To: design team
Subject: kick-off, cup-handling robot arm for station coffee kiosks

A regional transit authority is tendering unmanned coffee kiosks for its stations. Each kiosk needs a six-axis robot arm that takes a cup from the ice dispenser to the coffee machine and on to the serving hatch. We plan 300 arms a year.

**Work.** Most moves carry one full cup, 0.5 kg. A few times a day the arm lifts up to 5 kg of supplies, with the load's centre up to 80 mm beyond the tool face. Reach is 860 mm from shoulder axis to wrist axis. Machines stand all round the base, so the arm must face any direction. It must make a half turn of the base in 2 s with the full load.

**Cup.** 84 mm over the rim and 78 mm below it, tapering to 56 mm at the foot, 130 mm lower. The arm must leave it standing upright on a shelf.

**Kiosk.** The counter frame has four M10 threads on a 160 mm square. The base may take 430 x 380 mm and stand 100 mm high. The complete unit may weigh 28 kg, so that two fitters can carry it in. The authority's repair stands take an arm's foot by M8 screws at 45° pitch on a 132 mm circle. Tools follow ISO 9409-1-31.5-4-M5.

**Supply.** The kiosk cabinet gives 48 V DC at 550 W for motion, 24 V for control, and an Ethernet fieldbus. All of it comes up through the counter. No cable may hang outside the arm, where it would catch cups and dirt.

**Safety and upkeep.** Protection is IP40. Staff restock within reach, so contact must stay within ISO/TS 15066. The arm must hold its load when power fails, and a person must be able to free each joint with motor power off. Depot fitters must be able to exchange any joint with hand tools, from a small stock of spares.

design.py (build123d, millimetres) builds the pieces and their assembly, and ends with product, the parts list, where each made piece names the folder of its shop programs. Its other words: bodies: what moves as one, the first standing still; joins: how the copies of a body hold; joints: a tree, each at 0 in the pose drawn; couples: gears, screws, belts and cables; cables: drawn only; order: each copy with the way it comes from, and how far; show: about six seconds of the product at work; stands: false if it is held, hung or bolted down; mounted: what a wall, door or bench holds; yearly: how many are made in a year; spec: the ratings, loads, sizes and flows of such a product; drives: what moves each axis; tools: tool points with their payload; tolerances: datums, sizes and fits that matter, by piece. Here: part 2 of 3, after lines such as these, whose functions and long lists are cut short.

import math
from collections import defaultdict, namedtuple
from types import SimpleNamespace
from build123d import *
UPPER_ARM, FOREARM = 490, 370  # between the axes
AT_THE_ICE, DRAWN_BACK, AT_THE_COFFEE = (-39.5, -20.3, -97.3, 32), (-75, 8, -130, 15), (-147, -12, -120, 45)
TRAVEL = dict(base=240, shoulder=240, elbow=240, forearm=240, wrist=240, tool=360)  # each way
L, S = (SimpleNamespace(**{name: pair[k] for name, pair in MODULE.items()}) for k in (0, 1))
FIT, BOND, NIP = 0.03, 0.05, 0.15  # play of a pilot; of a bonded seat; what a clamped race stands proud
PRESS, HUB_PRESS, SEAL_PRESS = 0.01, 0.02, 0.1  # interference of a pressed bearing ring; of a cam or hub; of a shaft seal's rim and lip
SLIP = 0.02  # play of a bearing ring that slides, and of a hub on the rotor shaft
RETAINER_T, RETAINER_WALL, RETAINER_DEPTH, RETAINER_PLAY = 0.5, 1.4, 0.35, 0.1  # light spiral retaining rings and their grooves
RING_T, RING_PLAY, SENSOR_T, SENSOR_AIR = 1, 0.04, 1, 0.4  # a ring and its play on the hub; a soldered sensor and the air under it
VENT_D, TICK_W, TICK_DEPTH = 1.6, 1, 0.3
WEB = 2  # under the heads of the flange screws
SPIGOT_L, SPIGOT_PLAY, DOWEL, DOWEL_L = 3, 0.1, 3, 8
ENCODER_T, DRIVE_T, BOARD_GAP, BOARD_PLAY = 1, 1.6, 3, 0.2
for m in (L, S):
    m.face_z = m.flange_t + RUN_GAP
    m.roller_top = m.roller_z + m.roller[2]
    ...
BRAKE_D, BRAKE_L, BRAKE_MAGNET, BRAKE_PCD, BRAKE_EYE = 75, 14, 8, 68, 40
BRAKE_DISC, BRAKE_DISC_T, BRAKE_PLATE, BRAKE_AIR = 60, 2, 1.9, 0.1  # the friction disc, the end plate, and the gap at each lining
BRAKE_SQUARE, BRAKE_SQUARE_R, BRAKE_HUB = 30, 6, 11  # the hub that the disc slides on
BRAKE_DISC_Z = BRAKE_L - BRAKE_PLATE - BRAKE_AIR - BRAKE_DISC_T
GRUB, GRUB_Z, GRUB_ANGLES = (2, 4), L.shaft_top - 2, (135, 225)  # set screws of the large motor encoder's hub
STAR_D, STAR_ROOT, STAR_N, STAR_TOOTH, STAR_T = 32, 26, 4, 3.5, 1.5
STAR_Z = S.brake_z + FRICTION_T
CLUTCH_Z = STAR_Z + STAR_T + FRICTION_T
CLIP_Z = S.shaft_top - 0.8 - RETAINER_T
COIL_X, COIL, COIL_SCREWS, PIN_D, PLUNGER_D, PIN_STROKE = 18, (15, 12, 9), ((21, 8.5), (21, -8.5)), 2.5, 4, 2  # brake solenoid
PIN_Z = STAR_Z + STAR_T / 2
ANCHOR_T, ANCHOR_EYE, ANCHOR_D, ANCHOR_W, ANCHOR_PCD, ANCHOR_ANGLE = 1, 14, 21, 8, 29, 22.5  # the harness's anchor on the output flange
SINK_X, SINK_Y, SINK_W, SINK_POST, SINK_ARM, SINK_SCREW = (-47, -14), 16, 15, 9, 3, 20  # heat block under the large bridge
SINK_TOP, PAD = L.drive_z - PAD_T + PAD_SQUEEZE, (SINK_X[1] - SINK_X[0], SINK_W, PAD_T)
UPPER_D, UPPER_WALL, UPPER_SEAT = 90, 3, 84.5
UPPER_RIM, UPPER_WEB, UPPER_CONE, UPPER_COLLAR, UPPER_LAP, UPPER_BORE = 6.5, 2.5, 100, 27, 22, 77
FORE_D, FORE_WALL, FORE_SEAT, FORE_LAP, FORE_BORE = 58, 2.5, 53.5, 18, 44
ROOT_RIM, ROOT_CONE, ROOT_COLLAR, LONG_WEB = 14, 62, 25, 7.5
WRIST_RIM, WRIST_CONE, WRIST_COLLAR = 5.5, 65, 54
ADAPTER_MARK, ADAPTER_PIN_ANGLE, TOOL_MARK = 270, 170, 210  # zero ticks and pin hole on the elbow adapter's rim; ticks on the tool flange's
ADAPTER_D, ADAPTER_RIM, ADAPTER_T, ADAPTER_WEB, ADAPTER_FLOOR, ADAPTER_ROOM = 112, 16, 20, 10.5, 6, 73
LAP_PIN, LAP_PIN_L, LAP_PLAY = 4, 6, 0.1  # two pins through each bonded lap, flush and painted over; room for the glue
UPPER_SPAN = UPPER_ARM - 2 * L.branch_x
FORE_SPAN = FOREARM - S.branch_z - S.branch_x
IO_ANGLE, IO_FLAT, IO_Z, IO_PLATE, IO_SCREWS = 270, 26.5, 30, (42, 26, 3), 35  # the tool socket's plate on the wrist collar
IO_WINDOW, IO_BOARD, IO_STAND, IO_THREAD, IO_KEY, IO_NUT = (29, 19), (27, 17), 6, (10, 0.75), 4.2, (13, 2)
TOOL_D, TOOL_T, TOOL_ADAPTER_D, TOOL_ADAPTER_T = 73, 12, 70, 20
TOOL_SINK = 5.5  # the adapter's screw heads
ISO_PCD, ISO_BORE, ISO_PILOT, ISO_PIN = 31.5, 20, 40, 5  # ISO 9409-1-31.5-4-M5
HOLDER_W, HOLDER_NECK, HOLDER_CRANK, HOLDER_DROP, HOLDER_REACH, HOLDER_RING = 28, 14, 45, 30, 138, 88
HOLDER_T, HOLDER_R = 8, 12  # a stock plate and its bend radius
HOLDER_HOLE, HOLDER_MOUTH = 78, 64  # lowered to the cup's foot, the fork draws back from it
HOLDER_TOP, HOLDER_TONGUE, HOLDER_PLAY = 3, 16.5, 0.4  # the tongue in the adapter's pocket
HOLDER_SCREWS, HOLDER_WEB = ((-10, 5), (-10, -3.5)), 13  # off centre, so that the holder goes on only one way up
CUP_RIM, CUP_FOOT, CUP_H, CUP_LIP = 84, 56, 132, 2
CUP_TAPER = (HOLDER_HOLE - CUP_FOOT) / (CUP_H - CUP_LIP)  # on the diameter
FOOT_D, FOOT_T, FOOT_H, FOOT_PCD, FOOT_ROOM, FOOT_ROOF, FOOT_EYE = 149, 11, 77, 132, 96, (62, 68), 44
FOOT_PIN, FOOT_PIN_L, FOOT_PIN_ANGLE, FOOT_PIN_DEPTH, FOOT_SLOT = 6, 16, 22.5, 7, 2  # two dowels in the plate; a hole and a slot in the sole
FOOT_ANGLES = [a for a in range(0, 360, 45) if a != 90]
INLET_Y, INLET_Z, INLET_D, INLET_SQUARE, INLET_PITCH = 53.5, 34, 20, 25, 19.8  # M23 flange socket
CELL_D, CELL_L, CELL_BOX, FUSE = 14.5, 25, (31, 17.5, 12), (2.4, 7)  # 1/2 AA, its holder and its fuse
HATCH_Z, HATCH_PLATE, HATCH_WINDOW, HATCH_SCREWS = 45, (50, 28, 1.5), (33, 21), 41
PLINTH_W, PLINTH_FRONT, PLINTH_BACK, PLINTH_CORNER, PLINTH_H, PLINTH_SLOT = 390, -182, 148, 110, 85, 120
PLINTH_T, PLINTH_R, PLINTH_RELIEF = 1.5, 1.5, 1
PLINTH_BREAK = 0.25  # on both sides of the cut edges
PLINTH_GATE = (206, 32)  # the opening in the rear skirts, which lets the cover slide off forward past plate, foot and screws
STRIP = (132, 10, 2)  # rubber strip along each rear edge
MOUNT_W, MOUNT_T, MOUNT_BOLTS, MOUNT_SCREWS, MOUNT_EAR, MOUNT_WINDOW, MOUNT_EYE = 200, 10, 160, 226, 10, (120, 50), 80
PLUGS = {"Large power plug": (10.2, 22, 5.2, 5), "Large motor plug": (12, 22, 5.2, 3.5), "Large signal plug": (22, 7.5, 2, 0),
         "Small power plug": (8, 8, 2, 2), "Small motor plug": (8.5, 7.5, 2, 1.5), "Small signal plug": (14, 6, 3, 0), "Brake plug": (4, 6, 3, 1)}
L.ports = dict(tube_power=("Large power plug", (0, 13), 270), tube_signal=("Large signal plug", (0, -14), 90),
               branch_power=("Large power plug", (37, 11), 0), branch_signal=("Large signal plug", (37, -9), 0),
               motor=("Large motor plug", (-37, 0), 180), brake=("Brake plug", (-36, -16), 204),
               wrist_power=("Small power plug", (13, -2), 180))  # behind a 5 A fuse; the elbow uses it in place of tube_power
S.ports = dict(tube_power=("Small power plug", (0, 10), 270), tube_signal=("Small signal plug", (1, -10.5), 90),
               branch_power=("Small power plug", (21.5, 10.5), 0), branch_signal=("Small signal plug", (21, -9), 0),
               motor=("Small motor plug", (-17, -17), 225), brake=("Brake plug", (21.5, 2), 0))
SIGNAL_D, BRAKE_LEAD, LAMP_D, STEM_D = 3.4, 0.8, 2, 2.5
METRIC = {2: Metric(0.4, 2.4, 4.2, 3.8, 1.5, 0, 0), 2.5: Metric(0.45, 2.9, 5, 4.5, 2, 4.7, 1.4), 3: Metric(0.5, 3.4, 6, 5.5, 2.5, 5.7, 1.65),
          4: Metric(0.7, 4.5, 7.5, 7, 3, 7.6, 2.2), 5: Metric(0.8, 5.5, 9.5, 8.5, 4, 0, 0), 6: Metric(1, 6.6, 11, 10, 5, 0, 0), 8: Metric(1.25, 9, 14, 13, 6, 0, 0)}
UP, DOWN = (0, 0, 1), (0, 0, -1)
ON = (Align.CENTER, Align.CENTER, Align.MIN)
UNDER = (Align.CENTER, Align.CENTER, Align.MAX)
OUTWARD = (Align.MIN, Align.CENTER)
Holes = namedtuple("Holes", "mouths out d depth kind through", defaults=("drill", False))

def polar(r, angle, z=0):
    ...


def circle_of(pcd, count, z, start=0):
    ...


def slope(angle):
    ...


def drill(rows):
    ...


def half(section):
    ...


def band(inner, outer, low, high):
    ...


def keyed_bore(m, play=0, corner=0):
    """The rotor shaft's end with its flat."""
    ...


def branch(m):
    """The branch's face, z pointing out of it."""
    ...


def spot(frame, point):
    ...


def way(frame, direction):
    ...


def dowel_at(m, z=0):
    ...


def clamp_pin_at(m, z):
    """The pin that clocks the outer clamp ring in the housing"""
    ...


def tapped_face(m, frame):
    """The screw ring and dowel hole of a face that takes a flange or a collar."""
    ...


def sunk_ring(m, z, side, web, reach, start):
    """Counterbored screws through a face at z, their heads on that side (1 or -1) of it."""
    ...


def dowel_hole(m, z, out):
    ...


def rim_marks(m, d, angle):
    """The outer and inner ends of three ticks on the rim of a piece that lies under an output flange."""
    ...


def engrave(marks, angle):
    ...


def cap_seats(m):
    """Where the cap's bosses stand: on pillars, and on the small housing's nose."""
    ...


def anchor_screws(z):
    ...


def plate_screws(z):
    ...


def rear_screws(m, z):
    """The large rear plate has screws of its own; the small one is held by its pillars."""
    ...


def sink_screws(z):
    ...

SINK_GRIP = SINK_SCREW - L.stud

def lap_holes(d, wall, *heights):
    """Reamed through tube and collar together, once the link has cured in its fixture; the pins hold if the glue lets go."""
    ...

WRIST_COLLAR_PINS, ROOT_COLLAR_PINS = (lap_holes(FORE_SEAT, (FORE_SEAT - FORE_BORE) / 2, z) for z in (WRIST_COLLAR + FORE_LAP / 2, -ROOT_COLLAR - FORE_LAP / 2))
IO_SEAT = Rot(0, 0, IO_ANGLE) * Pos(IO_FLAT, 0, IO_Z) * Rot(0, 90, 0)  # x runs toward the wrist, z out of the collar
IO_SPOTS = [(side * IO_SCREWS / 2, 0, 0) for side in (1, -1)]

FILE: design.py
ROOT_COLLAR_SECTION = [(FORE_BORE, -ROOT_COLLAR - FORE_LAP, 1), (FORE_SEAT - LAP_PLAY, -ROOT_COLLAR - FORE_LAP, 1),
                       (FORE_SEAT - LAP_PLAY, -ROOT_COLLAR), (FORE_D + 0.6, -ROOT_COLLAR, 0.3), (ROOT_CONE, -ROOT_RIM), (S.branch_d, -ROOT_RIM, 0.6),
                       (S.branch_d, 0, 0.3), (S.spigot, 0, 0.4), (S.spigot, -SPIGOT_L - 0.5), (FORE_BORE, -SPIGOT_L - 0.5)]
ROOT_COLLAR_HOLES = [*sunk_ring(S, 0, -1, LONG_WEB, ROOT_COLLAR, 0), dowel_hole(S, 0, UP)]


def make_root_collar():
    with BuildPart() as part:
        revolve(half(ROOT_COLLAR_SECTION), Axis.Z)
        drill(ROOT_COLLAR_HOLES + ROOT_COLLAR_PINS)
    return part.part


def tube_section(d, wall, seat, lap, length):
    bore, deep = d - 2 * wall, lap + 1
    return [(seat, 0, 0.4), (d, 0, 0.3), (d, length, 0.3), (seat, length, 0.4), (seat, length - deep), (bore, length - deep - 1), (bore, deep + 1), (seat, deep)]


UPPER_TUBE_L, FORE_TUBE_L = UPPER_SPAN - 2 * UPPER_COLLAR, FORE_SPAN - ROOT_COLLAR - WRIST_COLLAR
UPPER_TUBE_SECTION = tube_section(UPPER_D, UPPER_WALL, UPPER_SEAT, UPPER_LAP, UPPER_TUBE_L)
FORE_TUBE_SECTION = tube_section(FORE_D, FORE_WALL, FORE_SEAT, FORE_LAP, FORE_TUBE_L)
UPPER_TUBE_PINS = lap_holes(UPPER_D, UPPER_WALL, UPPER_LAP / 2, UPPER_TUBE_L - UPPER_LAP / 2)
FORE_TUBE_PINS = lap_holes(FORE_D, FORE_WALL, FORE_LAP / 2, FORE_TUBE_L - FORE_LAP / 2)


def make_upper_tube():
    with BuildPart() as part:
        revolve(half(UPPER_TUBE_SECTION), Axis.Z)
        drill(UPPER_TUBE_PINS)
    return part.part


def make_forearm_tube():
    with BuildPart() as part:
        revolve(half(FORE_TUBE_SECTION), Axis.Z)
        drill(FORE_TUBE_PINS)
    return part.part


ADAPTER_SECTION = [(FORE_BORE, -ADAPTER_T - SPIGOT_L, 1), (S.spigot - SPIGOT_PLAY, -ADAPTER_T - SPIGOT_L, 0.5), (S.spigot - SPIGOT_PLAY, -ADAPTER_T),
                   (S.branch_d, -ADAPTER_T), (L.face_pcd - 10, -ADAPTER_RIM), (ADAPTER_D, -ADAPTER_RIM, 0.4), (ADAPTER_D, 0, 0.3),
                   (L.spigot, 0, 0.4), (L.spigot, -SPIGOT_L - 1), (ADAPTER_ROOM, ADAPTER_FLOOR - ADAPTER_T), (FORE_BORE, ADAPTER_FLOOR - ADAPTER_T, 1)]
IN_THE_CLEAR = slice(2, -1)  # of the ring's twelve places, the nine that the fourth joint's barrel doesn't stand over
ADAPTER_HOLES = [*(row._replace(mouths=row.mouths[IN_THE_CLEAR]) for row in sunk_ring(L, 0, -1, ADAPTER_WEB, ADAPTER_RIM, 0)),
                 dowel_hole(L, 0, UP), dowel_hole(S, -ADAPTER_T, DOWN),
                 Holes([polar(ADAPTER_D / 2, ADAPTER_PIN_ANGLE, -ADAPTER_RIM / 2)], polar(1, ADAPTER_PIN_ANGLE), VENT_D, 2, "flat"),
                 Holes(circle_of(S.face_pcd, S.face_n, -ADAPTER_T, S.pitch / 2), DOWN, METRIC[S.face_m].clear, ADAPTER_FLOOR, through=True)]
ADAPTER_MARKS = rim_marks(L, ADAPTER_D, ADAPTER_MARK)


def make_elbow_adapter():
    with BuildPart() as part:
        revolve(half(ADAPTER_SECTION), Axis.Z)
        drill(ADAPTER_HOLES)
        engrave(ADAPTER_MARKS, ADAPTER_MARK)
    return part.part


def make_socket_plate():
    with BuildPart() as part:
        with BuildSketch():
            RectangleRounded(*IO_PLATE[:2], 2)
        extrude(amount=IO_PLATE[2])
        with BuildSketch():  # the flat sets the socket, and the board on it, square to the window
            Circle(IO_THREAD[0] / 2 + 0.1)
            with Locations((IO_KEY + 0.1, 0)):
                Rectangle(*IO_PLATE[:2], align=OUTWARD, mode=Mode.SUBTRACT)
        extrude(amount=IO_PLATE[2], mode=Mode.SUBTRACT)
        with Locations(*IO_SPOTS):
            Hole(METRIC[2.5].clear / 2)
    return part.part


def make_tool_board():
    with BuildPart() as part:
        with BuildSketch():
            RectangleRounded(*IO_BOARD, 1.5)
        extrude(amount=DRIVE_T)
    return part.part


# ---------------------------------------------------------------- tool

TOOL_FACE = -TOOL_T - SPIGOT_L
TOOL_FLANGE_SECTION = [(ISO_BORE, TOOL_FACE, 0.5), (ISO_PILOT - SLIP, TOOL_FACE, 0.5), (ISO_PILOT - SLIP, -TOOL_T), (TOOL_D, -TOOL_T, 0.2), (TOOL_D, 0, 0.3),
                       (S.spigot, 0, 0.4), (S.spigot, -SPIGOT_L - 0.5), (ISO_BORE, -SPIGOT_L - 0.5, 0.5)]
TOOL_FLANGE_HOLES = [*sunk_ring(S, 0, -1, LONG_WEB, TOOL_T, 0), dowel_hole(S, 0, UP),
                     Holes(circle_of(ISO_PCD, 4, TOOL_FACE, 45), DOWN, 5, TOOL_T - 0.5, "tap", True),
                     Holes(circle_of(ISO_PCD, 1, TOOL_FACE), DOWN, ISO_PIN, 6, "ream")]
TOOL_MARKS = rim_marks(S, TOOL_D, TOOL_MARK)


def make_tool_flange():
    with BuildPart() as part:
        revolve(half(TOOL_FLANGE_SECTION), Axis.Z)
        drill(TOOL_FLANGE_HOLES)
        engrave(TOOL_MARKS, TOOL_MARK)
    return part.part


HOLDER_FACE, HOLDER_SEAT = -TOOL_T - TOOL_ADAPTER_T, HOLDER_TOP - HOLDER_T
TOOL_ADAPTER_SECTION = [(0, HOLDER_FACE), (TOOL_ADAPTER_D, HOLDER_FACE, 1), (TOOL_ADAPTER_D, -TOOL_T - 0.2, 0.3), (0, -TOOL_T - 0.2)]
TOOL_ADAPTER_HOLES = [Holes(circle_of(ISO_PCD, 4, HOLDER_FACE, 45), DOWN, METRIC[5].sink, TOOL_SINK, "flat"),
                      Holes(circle_of(ISO_PCD, 4, TOOL_FACE, 45), UP, METRIC[5].clear, TOOL_FACE - HOLDER_FACE - TOOL_SINK, through=True),
                      Holes(circle_of(ISO_PCD, 1, TOOL_FACE), UP, ISO_PIN + 0.1, 4.5, "flat"),
                      Holes([(-TOOL_ADAPTER_D / 2, y, HOLDER_FACE - x) for x, y in HOLDER_SCREWS], (-1, 0, 0), METRIC[4].sink, TOOL_ADAPTER_D / 2 + HOLDER_SEAT - HOLDER_WEB, "flat"),
                      Holes([(HOLDER_SEAT - HOLDER_WEB, y, HOLDER_FACE - x) for x, y in HOLDER_SCREWS], (-1, 0, 0), METRIC[4].clear, HOLDER_WEB, through=True)]


def holder_pocket():
    """The screws draw the holder's tongue down on this pocket's flat side"""
    with BuildSketch() as sketch:
        with Locations((HOLDER_SEAT + (HOLDER_T + HOLDER_PLAY) / 2, 0)):
            SlotCenterToCenter(HOLDER_W, HOLDER_T + HOLDER_PLAY, rotation=90)
    return sketch.sketch


def make_tool_adapter():
    pocket = Pos(0, 0, HOLDER_FACE) * holder_pocket()
    with BuildPart() as part:
        revolve(half(TOOL_ADAPTER_SECTION), Axis.Z)
        with Locations((0, 0, TOOL_FACE)):
            Cylinder(ISO_PILOT / 2, SPIGOT_L, align=ON, mode=Mode.SUBTRACT)
        extrude(pocket, TOOL_FACE - HOLDER_FACE, mode=Mode.SUBTRACT)
        drill(TOOL_ADAPTER_HOLES)
    return part.part


HOLDER_KNEE = HOLDER_NECK + (HOLDER_TOP + HOLDER_DROP) / slope(HOLDER_CRANK)
HOLDER_HOLES = Holes([(x, y, HOLDER_SEAT) for x, y in HOLDER_SCREWS], DOWN, 4, HOLDER_T, "tap", True)
HOLDER_EYE = HOLDER_HOLE - CUP_TAPER * HOLDER_T


def holder_plan(start, eye):
    with BuildSketch() as plan:
        with Locations((HOLDER_REACH, 0)):
            Rectangle(HOLDER_REACH - start, HOLDER_W, align=(Align.MAX, Align.CENTER))
            Circle(HOLDER_RING / 2)
            fillet([v for v in plan.vertices() if 0 < v.X < HOLDER_REACH], 20)
            Rectangle(HOLDER_RING, HOLDER_MOUTH, align=OUTWARD, mode=Mode.SUBTRACT)
            fillet(plan.vertices().group_by(Axis.X)[-1], 2)
            Circle(eye / 2, mode=Mode.SUBTRACT)
    return plan.sketch


def holder_side():
    t, lean, end = HOLDER_T, HOLDER_T * slope(HOLDER_CRANK / 2), HOLDER_REACH + HOLDER_RING
    inner = [(HOLDER_NECK - lean, HOLDER_SEAT), (HOLDER_KNEE, -HOLDER_DROP)]
    outer = [(HOLDER_KNEE - lean, -HOLDER_DROP - t), (HOLDER_NECK, HOLDER_TOP)]
    with BuildSketch() as side:
        Polygon((-HOLDER_TONGUE, HOLDER_TOP), (-HOLDER_TONGUE, HOLDER_SEAT), inner[0], outer[0], (end, -HOLDER_DROP - t), (end, -HOLDER_DROP), inner[1], outer[1], align=None)
        for corners, radius in ((inner, HOLDER_R), (outer, HOLDER_R + t)):
            fillet([side.vertices().sort_by_distance((x, y, 0))[0] for x, y in corners], radius)
    return side.sketch


def make_cup_holder():
    """A cranked fork whose eye has the cup's taper. x runs out from the adapter's face, z up from the tool axis."""
    side, plan = Plane.XZ * holder_side(), holder_plan(-HOLDER_TONGUE, HOLDER_EYE - 1)
    with BuildPart() as part:
        extrude(side, amount=HOLDER_RING, both=True)
        extrude(plan, amount=2 * HOLDER_DROP, both=True, mode=Mode.INTERSECT)
        with Locations((HOLDER_REACH, 0, -HOLDER_DROP)):
            Cone(HOLDER_EYE / 2, HOLDER_HOLE / 2, HOLDER_T, align=UNDER, mode=Mode.SUBTRACT)
        drill([HOLDER_HOLES])
    return part.part


# ---------------------------------------------------------------- foot and plinth

FOOT_SECTION = [(FOOT_ROOM, 0, 1), (FOOT_D, 0, 0.5), (FOOT_D, FOOT_T, 1), (L.flange_d, FOOT_T, 1.5), (L.flange_d, FOOT_H, 0.3), (L.spigot, FOOT_H, 0.4),
                (L.spigot, FOOT_ROOF[1]), (FOOT_EYE, FOOT_ROOF[1], 1), (FOOT_EYE, FOOT_ROOF[0], 1), (FOOT_ROOM, FOOT_ROOF[0], 2)]
INLET = Pos(0, INLET_Y, INLET_Z) * Rot(-90, 0, 0)
INLET_SPOTS = circle_of(INLET_PITCH * math.sqrt(2), 4, 0, 45)
HATCH = Rot(0, 0, 270) * Pos(INLET_Y, 0, HATCH_Z) * Rot(0, 90, 0)  # the cell comes out with this cover, once the plinth cover is off
HATCH_SPOTS = circle_of(HATCH_SCREWS, 2, 0)
CELL = HATCH * Rot(180, 0, 0)
CELL_POLES = circle_of((CELL_L + CELL_BOX[0]) / 2, 2, CELL_BOX[2])
FOOT_PINS = circle_of(FOOT_PCD, 2, 0, FOOT_PIN_ANGLE)
FOOT_HOLES = [*tapped_face(L, Pos(0, 0, FOOT_H)), Holes(FOOT_PINS[:1], DOWN, FOOT_PIN + SLIP, FOOT_PIN_DEPTH, "ream"),
              Holes([polar(FOOT_PCD / 2, a) for a in FOOT_ANGLES], DOWN, METRIC[8].clear, FOOT_T, through=True),
              *(Holes([spot(HATCH, p)], (0, -1, 0), 3, INLET_Y - FOOT_ROOM / 2, "tap", through) for p, through in zip(HATCH_SPOTS, (True, False))),
              Holes([spot(INLET, (0, 0, 0))], (0, 1, 0), INLET_D, 8, "flat", True),
              Holes([spot(INLET, p) for p in INLET_SPOTS], (0, 1, 0), 2.5, 7, "tap", True)]


def make_foot():
    with BuildPart() as part:
        revolve(half(FOOT_SECTION), Axis.Z)
        with Locations(INLET):
            Box(FOOT_ROOM, INLET_SQUARE + 3, 5, align=ON, mode=Mode.SUBTRACT)
        with Locations(HATCH):
            Box(HATCH_PLATE[0] + 1, FOOT_ROOM, 5, align=ON, mode=Mode.SUBTRACT)
        with BuildSketch(Plane(HATCH)):
            RectangleRounded(*HATCH_WINDOW, 3.5)
        extrude(amount=-8, mode=Mode.SUBTRACT)
        with BuildSketch():
            with Locations(FOOT_PINS[1]):
                SlotCenterToCenter(FOOT_SLOT, FOOT_PIN + SLIP, rotation=FOOT_PIN_ANGLE)
        extrude(amount=FOOT_PIN_DEPTH, mode=Mode.SUBTRACT)
        drill(FOOT_HOLES)
    return part.part


def make_cell_hatch():
    with BuildPart() as part:
        with BuildSketch():
            RectangleRounded(*HATCH_PLATE[:2], 3)
        extrude(amount=HATCH_PLATE[2])
        with Locations(*HATCH_SPOTS):
            Hole(METRIC[3].clear / 2)
    return part.part


MOUNT_BACK = PLINTH_BACK + MOUNT_EAR
MOUNT_HOLES = [Holes([polar(FOOT_PCD / 2, a, MOUNT_T) for a in FOOT_ANGLES], UP, 8, MOUNT_T, "tap", True),
               Holes([(side * MOUNT_SCREWS / 2, MOUNT_BACK, MOUNT_T / 2) for side in (1, -1)], (0, 1, 0), METRIC[3].clear + 0.4, MOUNT_EAR, through=True),
               Holes([(x, y, MOUNT_T) for x, y, _ in FOOT_PINS], UP, FOOT_PIN, MOUNT_T, "ream", True)]


def mount_blank():
    with BuildSketch() as sketch:
        with Locations((0, MOUNT_BACK)):
            RectangleRounded(MOUNT_W, MOUNT_W / 2 + MOUNT_BACK, 5, align=(Align.CENTER, Align.MAX))
            RectangleRounded(MOUNT_SCREWS + 2 * MOUNT_EAR, MOUNT_EAR, 2, align=(Align.CENTER, Align.MAX))  # ears behind the cover's rear skirts
        with Locations((0, PLINTH_BACK - MOUNT_EAR)):  # the supply cable comes up through the counter
            RectangleRounded(*MOUNT_WINDOW, 10, align=(Align.CENTER, Align.MAX), mode=Mode.SUBTRACT)
        Circle(MOUNT_EYE / 2, mode=Mode.SUBTRACT)  # a hand reaches the base joint's anchor here
        with GridLocations(MOUNT_BOLTS, MOUNT_BOLTS, 2, 2):  # M10 into the kiosk's frame
            Circle(5.5, mode=Mode.SUBTRACT)
    return sketch.sketch


def make_mounting_plate():
    blank = mount_blank()
    with BuildPart() as part:
        extrude(blank, MOUNT_T)
        drill(MOUNT_HOLES)
    return part.part


def plinth_corners():
    """The flat of the top, inside its bends, anticlockwise from the slot's left lip."""
    bend = PLINTH_R + PLINTH_T
    x, front, back = PLINTH_W / 2 - bend, PLINTH_FRONT + bend, PLINTH_BACK - bend
    cut = PLINTH_CORNER - bend * (1 - slope(22.5))
    left = [(-PLINTH_SLOT / 2, back), (-x, back), (-x, front + cut), (cut - x, front)]
    return [Vector(p) for p in left + [(-u, v) for u, v in reversed(left)]]


def plinth_skirts():
    """Each skirt's plane (x outward, y up, z along the bend, from its middle) and the length of its bend."""
    corners = plinth_corners()
    return [(Plane((a + b) / 2, x_dir=(b - a).cross(Vector(UP)), z_dir=a - b), (b - a).length - 2 * PLINTH_RELIEF) for a, b in zip(corners, corners[1:])]


def plinth_top():
    with BuildSketch() as sketch:
        Polygon(*plinth_corners(), align=None)
        with Locations((0, PLINTH_BACK)):
            SlotCenterToCenter(2 * PLINTH_BACK, PLINTH_SLOT, rotation=90, mode=Mode.SUBTRACT)
    return sketch.sketch


PLINTH_KNEE = PLINTH_H - PLINTH_R - PLINTH_T  # where the bends end
PLINTH_EAR = PLINTH_RELIEF + 0.5  # below the reliefs the skirts widen to close the corners
PLINTH_HOLES = Holes([(x, PLINTH_BACK, z) for x, _, z in MOUNT_HOLES[1].mouths], (0, 1, 0), 3, PLINTH_T, "tap", True)


def make_plinth_cover():
    top = plinth_top()
    with BuildPart() as part:
        extrude(Pos(0, 0, PLINTH_H - PLINTH_T) * top, PLINTH_T)
        for plane, length in plinth_skirts():
            with BuildSketch(plane):
                with Locations((0, PLINTH_KNEE)):
                    Circle(PLINTH_R + PLINTH_T)
                    Circle(PLINTH_R, mode=Mode.SUBTRACT)
                    Rectangle(10, 10, align=Align.MIN, mode=Mode.INTERSECT)
                with Locations((PLINTH_R, 0)):
                    Rectangle(PLINTH_T, PLINTH_KNEE, align=Align.MIN)
            extrude(amount=length / 2, both=True)
            with BuildSketch(plane):
                with Locations((PLINTH_R, 0)):
                    Rectangle(PLINTH_T, PLINTH_KNEE - PLINTH_RELIEF, align=Align.MIN)
            extrude(amount=length / 2 + PLINTH_EAR, both=True)
        with Locations((0, PLINTH_BACK, 0)):
            Box(PLINTH_GATE[0], 4 * PLINTH_T, PLINTH_GATE[1], align=ON, mode=Mode.SUBTRACT)
        cut_faces = part.faces().filter_by(lambda face: face.area < PLINTH_T * face.outer_wire().length / 2)
        sheet_edges = (part.faces() - cut_faces).edges()
        rims = cut_faces.edges().filter_by(lambda edge: edge in sheet_edges)
        chamfer(rims.filter_by(lambda edge: edge.length > 2 * PLINTH_RELIEF or edge.center().Z < PLINTH_KNEE), PLINTH_BREAK)
        drill([PLINTH_HOLES])
    return part.part


# ---------------------------------------------------------------- bought parts

def screw(standard, d, length):
    size = METRIC[d]
    head = {"ISO4762": [(d, 0), (size.head, 0), (size.head, d, 0.1 * d), (0, d)],
            "ISO7380": [(d, 0), (size.button, 0), (size.button, 0.2 * size.dome), (0.85 * size.button, 0.55 * size.dome), (0.5 * size.button, size.dome), (0, size.dome)],
            "ISO10642": [(d, -0.62 * d), (2.24 * d, 0), (0, 0)], "ISO4026": [(d, 0), (0, 0)]}[standard]
    with BuildPart() as part:
        revolve(half([(0, -length), (d, -length, 0.12 * d), *head]), Axis.Z)
        with BuildSketch(Plane.XY.offset(head[-1][1])):
            RegularPolygon((size.key if standard == "ISO4762" else size.key - 0.5) / 2, 6, major_radius=False)
        extrude(amount=-0.45 * d, mode=Mode.SUBTRACT)
    return part.part


def turned(section):
    with BuildPart() as part:
        revolve(half(section), Axis.Z)
    return part.part


def dowel(d, length):
    return turned([(0, 0), (d, 0, 0.3), (d, length, 0.3), (0, length)])


def outer_race(size, pitch, roller):
    (_, d, b), h = size, roller * 0.7
    return turned([(pitch + 0.5, 0), (d, 0, 0.05 * b), (d, b, 0.05 * b), (pitch + 0.5, b), (pitch + 0.5, b / 2 + h), (pitch + 0.5 + 2 * h, b / 2), (pitch + 0.5, b / 2 - h)])


def inner_race(size, pitch, roller):
    (d, _, b), h = size, roller * 0.7
    return turned([(d, 0, 0.05 * b), (pitch - 0.5, 0), (pitch - 0.5, b / 2 - h), (pitch + 0.4, b / 2 - h), (pitch + 0.4 + 2 * h, b / 2), (pitch + 0.4, b / 2 + h),
                   (pitch - 0.5, b / 2 + h), (pitch - 0.5, b), (d, b, 0.05 * b)])


def ball_sizes(size):
    return size, (size[0] + size[1]) / 2, (size[1] - size[0]) / 6


def lip_seal(size):
    shaft, bore, width = size[0] - SEAL_PRESS, size[1] + SEAL_PRESS, size[2]
    return turned([(shaft + 1, 0), (bore, 0, 0.3), (bore, width, 0.3), (bore - 2, width), (bore - 2, 1), (shaft + 2.6, 1), (shaft + 1.6, width - 0.6),
                   (shaft, width - 0.6), (shaft, width - 1.4)])


def tube_seal(m):
    shaft, bore, width = m.tube - SEAL_PRESS, m.tube_seal[1] + SEAL_PRESS, m.tube_seal[2]
    return turned([(shaft + 0.6, width), (bore, width, 0.3), (bore, 0, 0.2), (bore - 1.2, 0), (bore - 1.2, width - 0.8), (shaft + 1.8, width - 0.8), (shaft + 1.2, 0.4),
                   (shaft, 0.4), (shaft, 1)])


def o_ring(m):
    with BuildPart() as part:
        Torus(m.spline / 2 + 0.5, 0.5)
    return part.part


def circular_spline(m):
    with BuildPart() as part:
        revolve(half([(1.002 * m.pitch_d, 0), (m.spline, 0, 0.4), (m.spline, m.spline_w, 0.4), (1.002 * m.pitch_d, m.spline_w)]), Axis.Z)
        with PolarLocations(m.spline_pcd / 2, m.spline_n, 15):
            Hole(m.face_m / 2 + 0.25)
    return part.part


def flexspline(m):
    d, t, low = 0.993 * m.pitch_d, 0.012 * m.pitch_d, -m.cup_l
    with BuildPart() as part:
        revolve(half([(m.boss_bore, low), (m.boss, low), (m.boss, low + t / 2), (d - t, low + t / 2, 3.5 * t), (d - t, -t), (d, 0), (d, m.spline_w),
                      (d - 3 * t, m.spline_w), (d - 3 * t, low + 1.5 * t, 3 * t), (m.boss, low + 1.5 * t), (m.boss, low + m.boss_t), (m.boss_bore, low + m.boss_t)]), Axis.Z)
        with PolarLocations(m.boss_pcd / 2, m.boss_n):
            Hole(METRIC[m.boss_m].clear / 2)
    return part.part


def wave_generator(m):
    """A solid cam with its thin ball bearing, bored for the hollow shaft."""
    bore, high, ball, row = keyed_bore(m), m.cam_top - m.spline_z, 0.07 * m.pitch_d, 0.82 * m.pitch_d
    with BuildPart() as part:
        Cylinder(0.475 * m.pitch_d, high, align=ON)
        revolve(half(band(row - 0.8 * ball, row + 0.8 * ball, high / 2, high)), Axis.Z, mode=Mode.SUBTRACT)
        with Locations((0, 0, high / 2)):
            with PolarLocations(row / 2, 23):
                Cylinder(ball / 2, ball)
        extrude(bore, high, mode=Mode.SUBTRACT)
    return part.part


def circlip(m):
    groove, thick = m.clip
    with BuildPart() as part:
        with BuildSketch():
            with Locations((-0.4, 0)):
                Circle(groove / 2 + 1.8)
            with Locations(*[polar(groove / 2 + 1.7, a) for a in (15, -15)]):
                Circle(1.8)
                Circle(0.85, mode=Mode.SUBTRACT)
            Circle(groove / 2, mode=Mode.SUBTRACT)
            Rectangle(groove, 1.2, align=OUTWARD, mode=Mode.SUBTRACT)
        extrude(amount=thick)
    return part.part


def retainer(groove, side):
    """One turn of flat wire without lugs, in a shaft's groove (side 1) or a bore's (-1)."""
    with BuildPart() as part:
        revolve(half(band(*sorted((groove[0], groove[0] + 2 * side * RETAINER_WALL)), 0, RETAINER_T)), Axis.Z)
        with Locations((groove[0] / 2, 0, 0)):
            Box(4 * RETAINER_WALL, 2 * RETAINER_WALL, RETAINER_T, align=ON, mode=Mode.SUBTRACT)
    return part.part


def make_race_shim():
    return turned(band(S.roller[0] + 0.1, S.lip[0] - 1, -S.shim, 0))


def stator(m):
    with BuildPart() as part:
        revolve(half(band(m.air_gap_d, m.stator, 0, m.stack)), Axis.Z)
        with PolarLocations(m.air_gap_d / 2, 18):
            Box(2.4, 1.2, m.stack, align=ON, mode=Mode.SUBTRACT)
    return part.part


def windings(m):
    inner, outer, edge = m.air_gap_d + 2.6, m.stator - 2 * m.rim, 0.3 * m.winding
    with BuildPart() as part:
        for root, tip in ((0, -m.winding), (m.stack, m.stack + m.winding)):
            revolve(half([(inner, root), (outer, root), (outer, tip, edge), (inner, tip, edge)]), Axis.Z)
            with Locations((0, 0, tip)):
                with PolarLocations((inner + outer) / 4, 18, 10):
                    Box(outer - inner, 0.9, 1.5 * m.winding, mode=Mode.SUBTRACT)
    return part.part


def magnet_rotor(m):
    outer = m.air_gap_d - 1.2
    with BuildPart() as part:
        revolve(half(band(m.rotor_bore, outer, -m.overhang, m.stack + m.overhang)), Axis.Z)
        with PolarLocations(outer / 2, 20):
            Box((outer - m.rotor_bore) / 2, 0.5, 4 * m.stack, mode=Mode.SUBTRACT)
    return part.part


def wave_washer(inner, outer, thick, high):
    wave = (high - thick) / 2
    rims = [Edge.make_spline([polar(d / 2, a, wave + wave * math.cos(math.radians(3 * a))) for a in range(0, 360, 10)], periodic=True) for d in (inner, outer)]
    with BuildPart() as part:
        extrude(Face.make_surface_from_curves(*rims), amount=thick, dir=UP)
    return part.part


def make_brake_body():
    """Magnet, armature and end plate on three sleeves, released. The springs lie in the magnet"""
    with BuildPart() as part:
        for section in (band(L.hub, BRAKE_D, 0, BRAKE_MAGNET), band(BRAKE_EYE, BRAKE_D - 1, BRAKE_MAGNET, BRAKE_DISC_Z - BRAKE_AIR),
                        band(BRAKE_EYE, BRAKE_D, BRAKE_L - BRAKE_PLATE, BRAKE_L)):
            revolve(half(section), Axis.Z)
        with PolarLocations(BRAKE_PCD / 2, 3, 60):
            Cylinder(2.5, BRAKE_L, align=ON)
        with Locations(*circle_of(BRAKE_PCD, 3, BRAKE_L)):
            CounterBoreHole(METRIC[3].clear / 2, 3.8, BRAKE_L - BRAKE_MAGNET)
    return part.part


def make_brake_hub():
    bore = keyed_bore(L)
    with BuildPart() as part:
        with BuildSketch():
            RectangleRounded(BRAKE_SQUARE, BRAKE_SQUARE, BRAKE_SQUARE_R)
        extrude(amount=BRAKE_HUB)
        extrude(bore, BRAKE_HUB, mode=Mode.SUBTRACT)
    return part.part


def make_brake_disc():
    """It slides along the square hub, so that armature and end plate grip both its linings."""
    with BuildPart() as part:
        with BuildSketch():
            Circle(BRAKE_DISC / 2)
            RectangleRounded(BRAKE_SQUARE + 2 * FIT, BRAKE_SQUARE + 2 * FIT, BRAKE_SQUARE_R, mode=Mode.SUBTRACT)
        extrude(amount=BRAKE_DISC_T)
    return part.part


def make_brake_solenoid():
    with BuildPart() as part:
        with Locations((COIL_X + COIL[0] / 2, 0, PIN_Z)):
            Box(*COIL)
        with Locations((COIL_SCREWS[0][0], 0, S.rear_top)):
            Box(6, 22, 1, align=ON)
        with Locations(*COIL_SCREWS):
            Hole(METRIC[2].clear / 2, S.top)
        with Locations(Pos(COIL_X, 0, PIN_Z) * Rot(0, 90, 0)):
            Cylinder(PIN_D / 2 + 0.03, 3, align=ON, mode=Mode.SUBTRACT)
            with Locations((0, 0, 3)):
                Cylinder(PLUNGER_D / 2 + 0.05, 8 + PIN_STROKE, align=ON, mode=Mode.SUBTRACT)
    return part.part


def make_brake_pin():
    """The solenoid's plunger, drawn in; without current its spring sends it between the star wheel's teeth.
    The motor, or a hand that lifts the wrist, takes the tooth off the pin before it is drawn."""
    tip, neck = STAR_D / 2 + 0.4 - COIL_X, 3 + PIN_STROKE
    return turned([(0, tip), (PIN_D, tip, 0.2), (PIN_D, neck), (PLUNGER_D, neck), (PLUNGER_D, neck + 8), (0, neck + 8)])


def magnet_ring(size):
    return turned(band(*size[:2], -RING_T, 0))


def cable_bush(m):
    """Lines the cable tube and the flange's bore; its flare lies between the output encoder's hub and the grommet."""
    low, top, d, bore, flare = m.anchor_z + 1.5, m.track_z + 0.4, m.tube_bore - 0.25, m.tube_bore - 0.85, m.eye[0] - BOARD_PLAY
    return turned([(bore, low), (d, low, 0.1), (d, m.track_z), (flare, m.track_z), (flare, top), (bore, top, 0.2)])


def grommet(m):
    """Sits in the drive board's eye; its neck hangs clear through the encoder board and grips the leads."""
    eye, neck, low, waist, top = m.eye[1], m.tube_bore + 0.2, -BOARD_GAP - ENCODER_T - 0.6, 0.3 - BOARD_GAP, DRIVE_T + 0.5
    return turned([(m.bundle, low, 0.3), (neck, low), (neck, waist), (eye + 2, -0.6), (eye + 2, 0), (eye, 0), (eye, DRIVE_T), (eye + 2, DRIVE_T), (eye + 2, top, 0.3),
                   (eye - 2, top), (eye - 3, 0), (m.bundle, waist + 0.7)])

def make_anchor_grommet():
    """Grips the leads on the output side, so that their twist stays in the cable tube."""
    lip, top = ANCHOR_EYE + 2, ANCHOR_T + 0.4
    return turned([(L.bundle, -1, 0.8), (lip, -1, 0.4), (lip, 0), (ANCHOR_EYE, 0), (ANCHOR_EYE, ANCHOR_T), (lip, ANCHOR_T), (lip, top), (L.bundle, top + 0.6, 0.4)])


def pillar_sizes(m, length):
    """Length of the stud, and depth of the thread."""
    return m.stud, min(length - 1, 8)


def pillar(m, length):
    stud, deep = pillar_sizes(m, length)
    with BuildPart() as part:
        with BuildSketch():
            RegularPolygon(m.pillar_af / 2, 6, major_radius=False)
        extrude(amount=length)
        Cylinder(m.cap_m / 2, stud, align=UNDER)
        with Locations((0, 0, length)):
            Hole(m.cap_m / 2, deep)
    return part.part


def spacer(m):
    """Soldered on the encoder board, with its pilot in the board's hole."""
    (d, pilot), bore, low = m.spacer, m.cap_m + BOARD_PLAY, 0.2 - ENCODER_T
    return turned([(bore, low), (pilot, low), (pilot, 0), (d, 0), (d, BOARD_GAP), (bore, BOARD_GAP)])


def light_pipe(m):
    return turned([(0, m.drive_top + 1.5), (LAMP_D, m.drive_top + 1.5), (LAMP_D, m.top), (LAMP_D + 0.8, m.top), (LAMP_D, m.top + 0.4), (0, m.top + 0.4)])


def release_button(m):
    with BuildPart() as part:
        Box(4.2, 3.2, 2, align=ON)
        Cylinder(STEM_D / 2, m.stem_l, align=ON)
    return part.part


def plug(kind):
    """A keyed plug in its socket; the leads leave at x = 0."""
    width, depth, height, _ = PLUGS[kind]
    with BuildPart() as part:
        with Locations((-0.65 * depth, 0, 0)):
            Box(0.7 * depth, width, height, align=ON)
        chamfer(part.edges().filter_by(Axis.X).group_by(Axis.Z)[-1].sort_by(Axis.Y)[0], 0.4)
        with Locations((-0.15 * depth, 0, 0.2)):
            Box(0.3 * depth, width - 1, height - 0.3, align=ON)
    return part.part


IO_TOP_Z = IO_PLATE[2] + IO_NUT[1] + 0.5


def make_tool_socket():
    with BuildPart() as part:
        revolve(half([(0, -IO_STAND), (12, -IO_STAND), (12, 0), (IO_THREAD[0], 0), (IO_THREAD[0], IO_TOP_Z, 0.3), (7.4, IO_TOP_Z), (7.4, -1), (5.4, -1),
                      (5.4, IO_TOP_Z - 0.5), (0, IO_TOP_Z - 0.5)]), Axis.Z)
        with Locations((IO_KEY + 1, 0, 0)):
            Box(2, IO_THREAD[0], IO_TOP_Z, align=ON, mode=Mode.SUBTRACT)
    return part.part


def make_socket_nut():
    with BuildPart() as part:
        with BuildSketch():
            RegularPolygon(IO_NUT[0] / 2, 6, major_radius=False)
            Circle(IO_THREAD[0] / 2, mode=Mode.SUBTRACT)
        extrude(amount=IO_NUT[1])
    return part.part


def slab(*size):
    with BuildPart() as part:
        Box(*size, align=ON)
    return part.part


def make_supply_socket():
    with BuildPart() as part:
        with BuildSketch():
            RectangleRounded(INLET_SQUARE, INLET_SQUARE, 2.5)
        extrude(amount=2)
        revolve(half([(0, -12), (INLET_D - 0.3, -12), (INLET_D - 0.3, 7), (23, 7), (23, 20, 0.5), (18, 20), (18, 8), (0, 8)]), Axis.Z)
        with Locations(*INLET_SPOTS):
            Hole(METRIC[2.5].clear / 2)
    return part.part


def make_cell_holder():
    with BuildPart() as part:
        Box(*CELL_BOX, align=ON)
        with Locations((0, 0, 2 + CELL_D / 2)):
            Cylinder(CELL_D / 2, CELL_L, rotation=(0, 90, 0), mode=Mode.SUBTRACT)
    return part.part


def make_cup():
    neck, foot, floor = HOLDER_HOLE - 0.2, CUP_FOOT - 0.2, CUP_LIP - CUP_H
    return turned([(0, floor), (foot, floor, 2), (neck, 0), (CUP_RIM, 0), (CUP_RIM, CUP_LIP, 0.8), (neck - 1.2, CUP_LIP), (neck - 1.2, 0),
                   (foot - 1.2, floor + 0.6, 1.8), (0, floor + 0.6)])


# ---------------------------------------------------------------- the chain of frames

def turn(angle):
    return Rot(0, 0, angle)


def level_turn(frame):
    """The turn about a frame's z that points its x as nearly up as it goes."""
    return math.degrees(math.atan2(way(frame, (0, 1, 0))[2], way(frame, (1, 0, 0))[2]))


def chain(base, shoulder, elbow, forearm):
    """All six angles, with wrist and tool set so that the cup is upright, and the frames of the housings and of their outputs."""
    out_1 = FOOT * Pos(0, 0, FOOT_H)
    case_1 = out_1 * turn(90 + base)
    out_2 = case_1 * branch(L)
    case_2 = out_2 * turn(180 + shoulder)
    case_3 = case_2 * Pos(UPPER_ARM, 0, 0) * turn(180)
    out_3 = case_3 * turn(180 + elbow)
    case_4 = out_3 * Pos(0, 0, -ADAPTER_T) * branch(S).inverse()
    out_4 = case_4 * turn(-forearm)
    case_5 = out_4 * Pos(0, 0, -FORE_SPAN) * branch(S).inverse()
    wrist = (90 - level_turn(case_5)) % 180
    out_5 = case_5 * turn(180 - wrist)
    case_6 = out_5 * branch(S).inverse()
    tool = -level_turn(case_6)
    return (dict(zip(TRAVEL, (base, shoulder, elbow, forearm, wrist, tool))),
            (case_1, case_2, case_3, case_4, case_5, case_6), (out_1, out_2, out_3, out_4, out_5, case_6 * turn(-tool)))


def move_to(station, seconds):
    return {"move": {name: round(angle - POSE[name], 1) for name, angle in chain(*station)[0].items()}, "seconds": seconds}


FOOT = Pos(0, 0, MOUNT_T)
POSE, (CASE_1, CASE_2, CASE_3, CASE_4, CASE_5, CASE_6), (OUT_1, OUT_2, OUT_3, OUT_4, OUT_5, OUT_6) = chain(*AT_THE_ICE)
WRIST = CASE_5 * branch(S)
HOLDER = OUT_6 * Pos(0, 0, HOLDER_FACE) * Rot(0, 90, 0)
IO = WRIST * IO_SEAT
IO_TOP = IO * Pos(0, 0, -IO_STAND - DRIVE_T) * Rot(180, 0, 0)  # the tool board's parts face inward

# Each joint: its size, the frames and links of its housing and of its output, and the sense of its axis
Module = namedtuple("Module", "name m case out case_link out_link sense")
J1, J2, J3, J4, J5, J6 = MODULES = [
    Module("base", L, CASE_1, OUT_1, "turret", "stand", 1), Module("shoulder", L, CASE_2, OUT_2, "upper arm", "turret", 1),
    Module("elbow", L, CASE_3, OUT_3, "upper arm", "elbow link", 1), Module("forearm", S, CASE_4, OUT_4, "elbow link", "forearm link", -1),
    Module("wrist", S, CASE_5, OUT_5, "forearm link", "wrist link", -1), Module("tool", S, CASE_6, OUT_6, "wrist link", "hand", -1)]


# ---------------------------------------------------------------- copies, joins and order of assembly

PLACES, BODIES, JOINS, JOINTS, COUPLES, DRIVES = defaultdict(list), defaultdict(list, stand=[]), [], [], [], []


def copy(piece, place, body):
    PLACES[piece].append(place)
    BODIES[body].append(f"{piece}-{len(PLACES[piece])}")
    return BODIES[body][-1]


def copies(piece, frame, points, body):
    return [copy(piece, frame * Pos(*p), body) for p in points]


def copy_at(piece, place):
    """The copy that has been set at this place."""
    return f"{piece}-{PLACES[piece].index(place) + 1}"


def put(names, frame, side=1, travel=160):
    return {"put": [names] if isinstance(names, str) else names, "from": way(frame, (0, 0, side)), "travel": travel}


def aside(name, steps, frame, side=1, travel=160):
    return [{"group": name, "steps": steps}, put("@" + name, frame, side, travel)]


def doweled(m, frame, host, body):
    pin = copy("Dowel", frame * Pos(*dowel_at(m, 2.5 - DOWEL_L)), body)
    JOINS.append([pin, host, "press"])
    return put(pin, frame, 1, 20)


def face_screws(m, frame, body, web=WEB):
    return copies(f"{m.size} flange screw, thread lock", frame, circle_of(m.face_pcd, m.face_n, web, m.pitch / 2), body)


def beside_tube(screws, frame, lift):
    """A collar's screws come to the tube from both sides, and run along it into their pockets."""
    return [{"put": names, "path": [way(frame, (0, 0, lift)), way(frame, (0, side * 120, 0))]}
            for names, side in ((screws[:len(screws) // 2], 1), (screws[len(screws) // 2:], -1))]


def anchor_seat(j):
    return j.out * Pos(0, 0, j.m.anchor_z - ANCHOR_T)


def anchor_steps(j):
    seat = anchor_seat(j)
    return [put(copy("Cable anchor", seat, j.out_link), seat, -1),
            put([copy("Anchor screw, thread lock", seat * Pos(*p) * Rot(180, 0, 0), j.out_link) for p in anchor_screws(0)], seat, -1)]


def output_steps(j, host=None):
    """Flange, clamp ring, seal and crossed roller bearing; on a foot or a branch the flange is screwed down first."""
    m, size, out, link = j.m, j.m.size, j.out, j.out_link
    flange, key = copy(f"{size} output flange", out, link), copy("Dowel", j.case * Pos(*clamp_pin_at(m, m.ring_z)), j.case_link)
    ring, seal = copy(f"{size} outer clamp ring", j.case, j.case_link), copy(f"{size} output seal", j.case * Pos(0, 0, m.ring_z), j.case_link)
    races = [copy(f"{size} crossed roller inner ring", out * Pos(0, 0, m.roller_z), link),
             copy(f"{size} crossed roller outer ring", j.case * Pos(0, 0, m.roller_z), j.case_link)]
    JOINS.extend([[key, ring, "press"], [seal, ring, "press"]] + [[races[0], flange, "press"]] * (m is S))
    fitted = [{"put": [flange]}, *(anchor_steps(j) if j is not J6 else [])]
    if host:
        steps = [doweled(m, out, host, link), *aside(f"{j.name} flange", fitted, out), put(face_screws(m, out, link), out)]
    else:
        pin = copy("Short dowel", out * Pos(*dowel_at(m, -2)), link)
        JOINS.append([pin, flange, "glue"])
        steps = [*fitted, put(pin, out, -1)]
    steps += aside(f"{j.name} seal", [{"put": [ring]}, put(key, out, 1, 20), put(seal, out, -1)], out)
    if m is S:
        steps.append(put(copy("Race shim", out * Pos(0, 0, m.roller_z), link), out))
    steps += [put(races, out), put(copy(f"{size} inner clamp plate", out, link), out)]
    if m is L:
        steps.append(put(copies("Clamp plate screw, thread lock", out, plate_screws(m.roller_top + m.plate_t), link), out))
    return steps


def disc_brake_steps(j, hub_steps, spin):
    case, link, top = j.case, j.case_link, L.rear_top
    brake = [copy("Brake body", case * Pos(0, 0, top), link), copy("Brake disc", case * Pos(0, 0, top + BRAKE_DISC_Z), spin)]
    block, pad = copy("Heat block", case, link), copy("Thermal pad", case * Pos(SINK_X[1] - PAD[0] / 2, SINK_Y, SINK_TOP), link)
    JOINS.append([pad, block, "glue"])
    grubs = [case * turn(a) * Pos(L.shaft_end / 2 + GRUB[1], 0, GRUB_Z) * Rot(0, 90, 0) for a in GRUB_ANGLES]
    return [put(copies("Rear plate screw, thread lock", case, rear_screws(L, top), link), case),
            put(copy("Brake hub", case * Pos(0, 0, L.brake_z), spin), case), put(brake, case),
            put(copies("Brake screw, thread lock", case, circle_of(BRAKE_PCD, 3, top + BRAKE_MAGNET), link), case),
            *hub_steps, *(put(copy("Ring set screw, thread lock", grub, spin), grub, 1, 12) for grub in grubs),
            put(block, case), put(copies("Heat block screw, thread lock", case, sink_screws(top + SINK_GRIP), link), case), put(pad, case)]


def pin_brake_steps(j, hub_steps, spin):
    case, link, slip = j.case, j.case_link, f"{spin} clutch"
    clutch = [copy(piece, case * Pos(0, 0, z), body) for piece, z, body in (
        ("Friction washer", S.brake_z, spin), ("Star wheel", STAR_Z, slip), ("Friction washer", STAR_Z + STAR_T, spin), ("Clutch spring", CLUTCH_Z, spin))]
    JOINTS.append(dict(name=slip, type="hinge", on=spin, moves=slip, at=spot(case, (0, 0, PIN_Z)), axis=way(case, UP), holds_by=[clutch[2], clutch[1]]))
    brake = [copy("Brake solenoid", case, link), copy("Brake pin", case * Pos(COIL_X, 0, PIN_Z) * Rot(0, 90, 0), link)]
    return [*(put(part, case) for part in clutch),
            put(brake, case), put(copies("Solenoid screw, thread lock", case, [(x, y, S.rear_top + 1) for x, y in COIL_SCREWS], link), case),
            *hub_steps, put(copy("Hub retaining ring", case * Pos(0, 0, CLIP_Z), spin), case)]


def motor_steps(j, cup):
    """The motor in its can, with wave generator, brake, encoder ring and pillars."""
    m, size, case, link, spin = j.m, j.m.size, j.case, j.case_link, f"{j.name} rotor"

    def at(piece, z=0, body=link):
        return copy(f"{size} {piece}", case * Pos(0, 0, z), body)

    can, plate = at("motor can"), at("rear plate")
    seal = copy(f"{size} input seal", case * Pos(0, 0, m.seal_top) * Rot(180, 0, 0), link)  # its lip and open side face the grease
    stack, coils, magnets, shaft = at("stator", m.stack_z), at("stator windings", m.stack_z), at("magnet rotor", m.stack_z, spin), at("rotor shaft", 0, spin)
    front, back = ([at("rotor bearing inner ring", z, spin), at("rotor bearing outer ring", z)] for z in (m.front_z, m.back_z))
    cam, clip = at("wave generator", m.spline_z, spin), at("circlip", m.spline_z - m.clip[1], spin)
    hub, ring = at("motor encoder hub", 0, spin), copy("Motor encoder ring", case * Pos(0, 0, m.track_z), spin)
    lip = at("tube seal", m.shaft_z, spin)
    steady = [at("tube bearing inner ring", m.steady_z, j.out_link), at("tube bearing outer ring", m.steady_z, spin)]  # the cable tube slides through it
    # The wave generator thrusts both ways, so each ring of the front bearing lies between a shoulder and a retaining ring.
    # Cam and front bearing are pressed, and leave no play between the cam and the can's pilot.
    JOINS.extend([[seal, can, "press"], [stack, can, "glue"], [magnets, shaft, "glue"], [front[0], shaft, "press"], [back[0], shaft, "press"],
                  [front[1], can, "press"], [cam, shaft, "press"], [lip, shaft, "press"], [steady[1], shaft, "press"], [ring, hub, "glue"]])
    steps = [{"put": [can]}, put(front, case, -1), put(at("bore retaining ring", m.retainer_z), case, -1), put([stack, coils], case),
             *aside(f"{j.name} shaft", [{"put": [shaft]}, put(magnets, case, -1), put(back, case), put(steady, case), put(lip, case, -1)], case),
             put(at("shaft retaining ring", m.retainer_z, spin), case, -1), put(seal, case, -1), put(cam, case, -1), put(clip, case, -1),
             put(at("wave washer", m.back_z + m.ball[2]), case), put(plate, case),
             put(copies(f"{size} board pillar", case, [polar(m.pillar_r, a, m.rear_top) for a in m.board_angles], link), case),
             put(copies(f"{size} cap pillar", case, [polar(m.pillar_r, a, m.rear_top) for a in m.cap_angles], link), case)]
    hub_steps = aside(f"{j.name} motor encoder", [{"put": [hub]}, put(ring, case)], case)
    steps += disc_brake_steps(j, hub_steps, spin) if m is L else pin_brake_steps(j, hub_steps, spin)
    axis = dict(type="hinge", at=spot(case, (0, 0, m.roller_z + m.roller[2] / 2)), axis=way(case, (0, 0, j.sense)))
    rides = j in (J1, J2)  # these two housings turn on their own outputs
    JOINTS.extend([dict(axis, name=j.name, on=j.out_link if rides else link, moves=link if rides else j.out_link,
                        range=[round(end * TRAVEL[j.name] - POSE[j.name], 1) for end in (-1, 1)]),
                   dict(axis, name=spin, on=link, moves=spin, at=spot(case, (0, 0, m.stack_z)))])
    COUPLES.append({"follows": spin, "drive": j.name, "ratio": m.ratio if rides else -m.ratio, "between": [cam, cup], "unit": True})
    DRIVES.append({"joint": j.name, "by": [stack, magnets], "rated": m.rated, "peak": m.peak, "speed": m.speed, "brake": True})
    return steps


def inside_steps(j):
    """All that goes in from the cap's side, with the module upright. The tie bolts are tightened while the motor turns slowly, so that the cam centres the can."""
    m, size, case, link = j.m, j.m.size, j.case, j.case_link
    cup, boss = copy(f"{size} flexspline", j.out * Pos(0, 0, m.spline_z), j.out_link), j.out * Pos(0, 0, m.boss_z + m.boss_t)
    return [put(copies(f"{size} bearing screw, thread lock", case, [polar(m.clamp_pcd / 2, a, m.clamp_z) for a in m.clamps], link), case),
            put(copy(f"{size} circular spline", case * Pos(0, 0, m.spline_z), link), case),
            put(copies(f"{size} spline screw, thread lock", case, circle_of(m.spline_pcd, m.spline_n, m.spline_top, 15), link), case),
            put(cup, case), put(copy(f"{size} cup clamp ring", boss, j.out_link), case),
            put(copies(f"{size} cup screw, thread lock", boss, circle_of(m.boss_pcd, m.boss_n, m.boss_ring), j.out_link), case),
            put(copy(f"{size} O-ring", case * Pos(0, 0, m.shelf_z + 0.4), link), case),
            *aside(f"{j.name} motor", motor_steps(j, cup), case),
            put(copies(f"{size} tie bolt, thread lock", case, [polar(m.clamp_pcd / 2, a, m.tie_z) for a in m.ties], link), case),
            *cable_tube_steps(j), *board_steps(j)]


def cable_tube_steps(j):
    """The tube goes through the rotor's bearing and seal into glue in the flange's bore, and so cures in line with the rotor."""
    tube, hub = (copy(f"{j.m.size} {piece}", j.out, j.out_link) for piece in ("cable tube", "output encoder hub"))
    ring = copy("Output encoder ring", j.out * Pos(0, 0, j.m.track_z), j.out_link)
    JOINS.extend([[tube, copy_at(f"{j.m.size} output flange", j.out), "glue"], [hub, tube, "press"], [ring, hub, "glue"]])
    return aside(f"{j.name} cable tube", [{"put": [tube]}, put(hub, j.case), put(ring, j.case)], j.case)


def board_steps(j):
    """The two boards are plugged together on the bench, over the encoder board's soldered spacers, and go on the pillars as one."""
    m, size, case, link = j.m, j.m.size, j.case, j.case_link

    def on_pillars(piece, z):
        return copies(f"{size} {piece}", case, [polar(m.pillar_r, a, z) for a in m.board_angles], link)

    encoder, drive = copy(f"{size} encoder board", case * Pos(0, 0, m.encoder_z), link), copy(f"{size} drive board", case * Pos(0, 0, m.drive_z), link)
    spacers = on_pillars("board spacer", m.encoder_z + ENCODER_T)
    fitted = [copy(kind, case * Pos(*mouth, m.drive_top) * turn(angle), link) for kind, mouth, angle in m.ports.values()]
    fitted.append(copy(f"{size} release button", case * Pos(*m.button, m.drive_top), link))
    JOINS.extend([[part, drive, "solder"] for part in fitted] + [[part, encoder, "solder"] for part in spacers])
    stack = [{"put": [encoder]}, put(spacers, case), *aside(f"{j.name} drive", [{"put": [drive]}, put(fitted, case)], case)]
    return [*aside(f"{j.name} boards", stack, case), put(on_pillars("board screw, thread lock", m.drive_top), case)]


def wiring_steps(j, host=None):
    """The plugged harness is threaded through the bare tube and anchor; then the slit sleeve and the slit grommets go round it.
    An anchor that lies in a host's branch is reached through that housing while it is still empty."""
    m, seat = j.m, j.case * Pos(0, 0, j.m.drive_z)
    eyelet = copy(f"{m.size} grommet", seat, j.case_link)
    JOINS.append([eyelet, copy_at(f"{m.size} drive board", seat), "snap"])
    steps = [put(copy(f"{m.size} cable bush", j.out, j.out_link), j.case), put(eyelet, j.case)]
    if j is J6:
        return steps
    lower = copy("Anchor grommet", anchor_seat(j), j.out_link)
    JOINS.append([lower, copy_at("Cable anchor", anchor_seat(j)), "snap"])
    if not host:
        return steps + [put(lower, j.out, -1)]
    return steps + [{"put": [lower], "path": [way(host.case, move) for move in ((-6, 0, 0), (0, 0, 12), (6 - m.branch_x, 0, 0), (0, 0, m.top))]}]


def cap_steps(j):
    m, case, link = j.m, j.case, j.case_link
    lid, pipes = copy(f"{m.size} cap", case, link), copies(f"{m.size} light pipe", case, m.lamps, link)
    JOINS.extend([pipe, lid, "glue"] for pipe in pipes)
    return [*aside(f"{j.name} cap", [{"put": [lid]}, put(pipes, case)], case),
            put(copies(f"{m.size} cap screw", case, [(x, y, z + 2) for x, y, z in cap_seats(m)], link), case)]


def foot_steps(foot):
    plate = copy("Mounting plate", Pos(), "stand")
    pins = copies("Foot dowel", Pos(), FOOT_PINS, "stand")
    JOINS.extend([pin, plate, "press"] for pin in pins)
    return [{"put": [plate]}, put(pins, FOOT, 1, 20), put(foot, FOOT),
            put(copies("Foot screw", FOOT, [polar(FOOT_PCD / 2, a, FOOT_T) for a in FOOT_ANGLES], "stand"), FOOT)]


def inlet_steps():
    """The socket comes with the base joint's harness on it."""
    return [put(copy("Supply socket", FOOT * INLET, "stand"), INLET), put(copies("Socket screw", FOOT * INLET * Pos(0, 0, 2), INLET_SPOTS, "stand"), INLET)]


def plinth_steps():
    hatch, holder = copy("Cell hatch", FOOT * HATCH, "stand"), copy("Cell holder", FOOT * CELL, "stand")
    fuse = copy("Cell fuse", FOOT * CELL * Pos(*CELL_POLES[0]), "stand")
    cell = copy("Backup cell", FOOT * CELL * Pos(-CELL_L / 2, 0, 2 + CELL_D / 2) * Rot(0, 90, 0), "stand")
    JOINS.extend([[cell, holder, "snap"], [holder, hatch, "glue"], [fuse, holder, "solder"]])
    cover, rear = copy("Plinth cover", Pos(), "stand"), Rot(-90, 0, 0)
    strips = copies("Edge strip", Pos(0, PLINTH_BACK - STRIP[1] / 2, PLINTH_H), circle_of(PLINTH_SLOT + STRIP[0], 2, 0), "stand")
    JOINS.extend([strip, cover, "glue"] for strip in strips)
    return [*aside("cell", [{"put": [hatch]}, put(holder, CELL), put(fuse, CELL), put(cell, CELL)], HATCH),
            put(copies("Cover screw", FOOT * HATCH * Pos(0, 0, HATCH_PLATE[2]), HATCH_SPOTS, "stand"), HATCH),
            put(cover, rear, -1, 2 * PLINTH_BACK), put(strips, FOOT, 1, 10),
            put([copy("Plinth screw", Pos(*mouth) * rear, "stand") for mouth in MOUNT_HOLES[1].mouths], rear)]


def tube_steps(first, name, place, rows, second, frame, side, body):
    """A tube is bonded on its two collars in a fixture that sets them in line by spigots and dowel holes; the cured link is reamed and pinned."""
    tube = copy(name, place, body)
    JOINS.extend([[tube, first, "glue"], [tube, second, "glue"]])
    steps = [{"put": [first]}, put(tube, frame, side), put(second, frame, side)]
    for row in rows:
        seats = [place * Plane(mouth, z_dir=row.out).location * Pos(0, 0, -LAP_PIN_L - 0.1) for mouth in row.mouths]
        pins = [copy("Lap pin", seat, body) for seat in seats]
        JOINS.extend([pin, tube, "press"] for pin in pins)
        steps.append(put(pins, seats[0], 1, 30))
    return steps


def link_screws(j):
    return copies("Link screw, thread lock", j.out * Rot(180, 0, 0), circle_of(S.face_pcd, S.face_n, LONG_WEB), j.out_link)


def module_steps(j, host=None):
    """A wired module without its cap, built upright on the bench, and if need be on the branch of its host's empty housing."""
    return [*output_steps(j, host and CASES[host.name]), put(CASES[j.name], j.case), *inside_steps(j), *wiring_steps(j, host)]


def elbow_steps():
    """The adapter goes on the fourth joint first."""
    link, face, heads = J3.out_link, CASE_4 * branch(S), OUT_3 * Rot(180, 0, 0)
    steps = aside("forearm module", [*module_steps(J4), doweled(S, face, CASES["forearm"], link), put(copy("Elbow adapter", OUT_3, link), face),
                                     put(copies("Link screw, thread lock", face, circle_of(S.face_pcd, S.face_n, ADAPTER_FLOOR, S.pitch / 2), link), face)], OUT_3, -1)
    return steps + [put(copies("Adapter screw, thread lock", heads, circle_of(L.face_pcd, L.face_n, ADAPTER_WEB)[IN_THE_CLEAR], link), heads)]


def socket_steps():
    link = J4.out_link
    plate, socket, pcb = copy("Socket plate", IO, link), copy("Tool socket", IO, link), copy("Tool board", IO_TOP * Pos(0, 0, -DRIVE_T), link)
    nut = copy("Socket nut", IO * Pos(0, 0, IO_PLATE[2]), link)
    plugs = [copy("Small signal plug", IO_TOP * turn(angle) * Pos(IO_BOARD[0] / 2, 0, 0), link) for angle in (0, 180)]
    JOINS.extend([part, pcb, "solder"] for part in [socket, *plugs])
    return [*aside("tool socket", [{"put": [plate]}, put(socket, IO, -1), put(nut, IO), put(pcb, IO, -1), put(plugs, IO, -1)], IO, 1, 20),
            put(copies("Socket screw", IO * Pos(0, 0, IO_PLATE[2]), IO_SPOTS, link), IO, 1, 20)]


def tool_steps():
    heads = OUT_6 * Rot(180, 0, 0)
    flange, pin = copy("Tool flange", OUT_6, "hand"), copy("Tool dowel", OUT_6 * Pos(ISO_PCD / 2, 0, TOOL_FACE - 4), "hand")
    holder, cup = copy("Cup holder", HOLDER, "hand"), copy("Cup", HOLDER * Pos(HOLDER_REACH, 0, -HOLDER_DROP), "hand")
    JOINS.extend([[pin, flange, "press"], [cup, holder, "rests"]])
    return [put(flange, heads), put(link_screws(J6), heads), put(pin, heads), put(copy("Tool adapter", OUT_6, "hand"), heads),
            put(copies("Tool screw, thread lock", heads, circle_of(ISO_PCD, 4, -HOLDER_FACE - TOOL_SINK, 45), "hand"), heads), put(holder, heads),
            put([copy("Holder screw, thread lock", HOLDER * Pos(x, y, HOLDER_SEAT - HOLDER_WEB) * Rot(180, 0, 0), "hand") for x, y in HOLDER_SCREWS], HOLDER, -1, 50),
            put(cup, HOLDER)]


CASES = {j.name: copy(f"{j.m.size} housing", j.case, j.case_link) for j in MODULES}
FOOT_COPY = copy("Foot", FOOT, "stand")
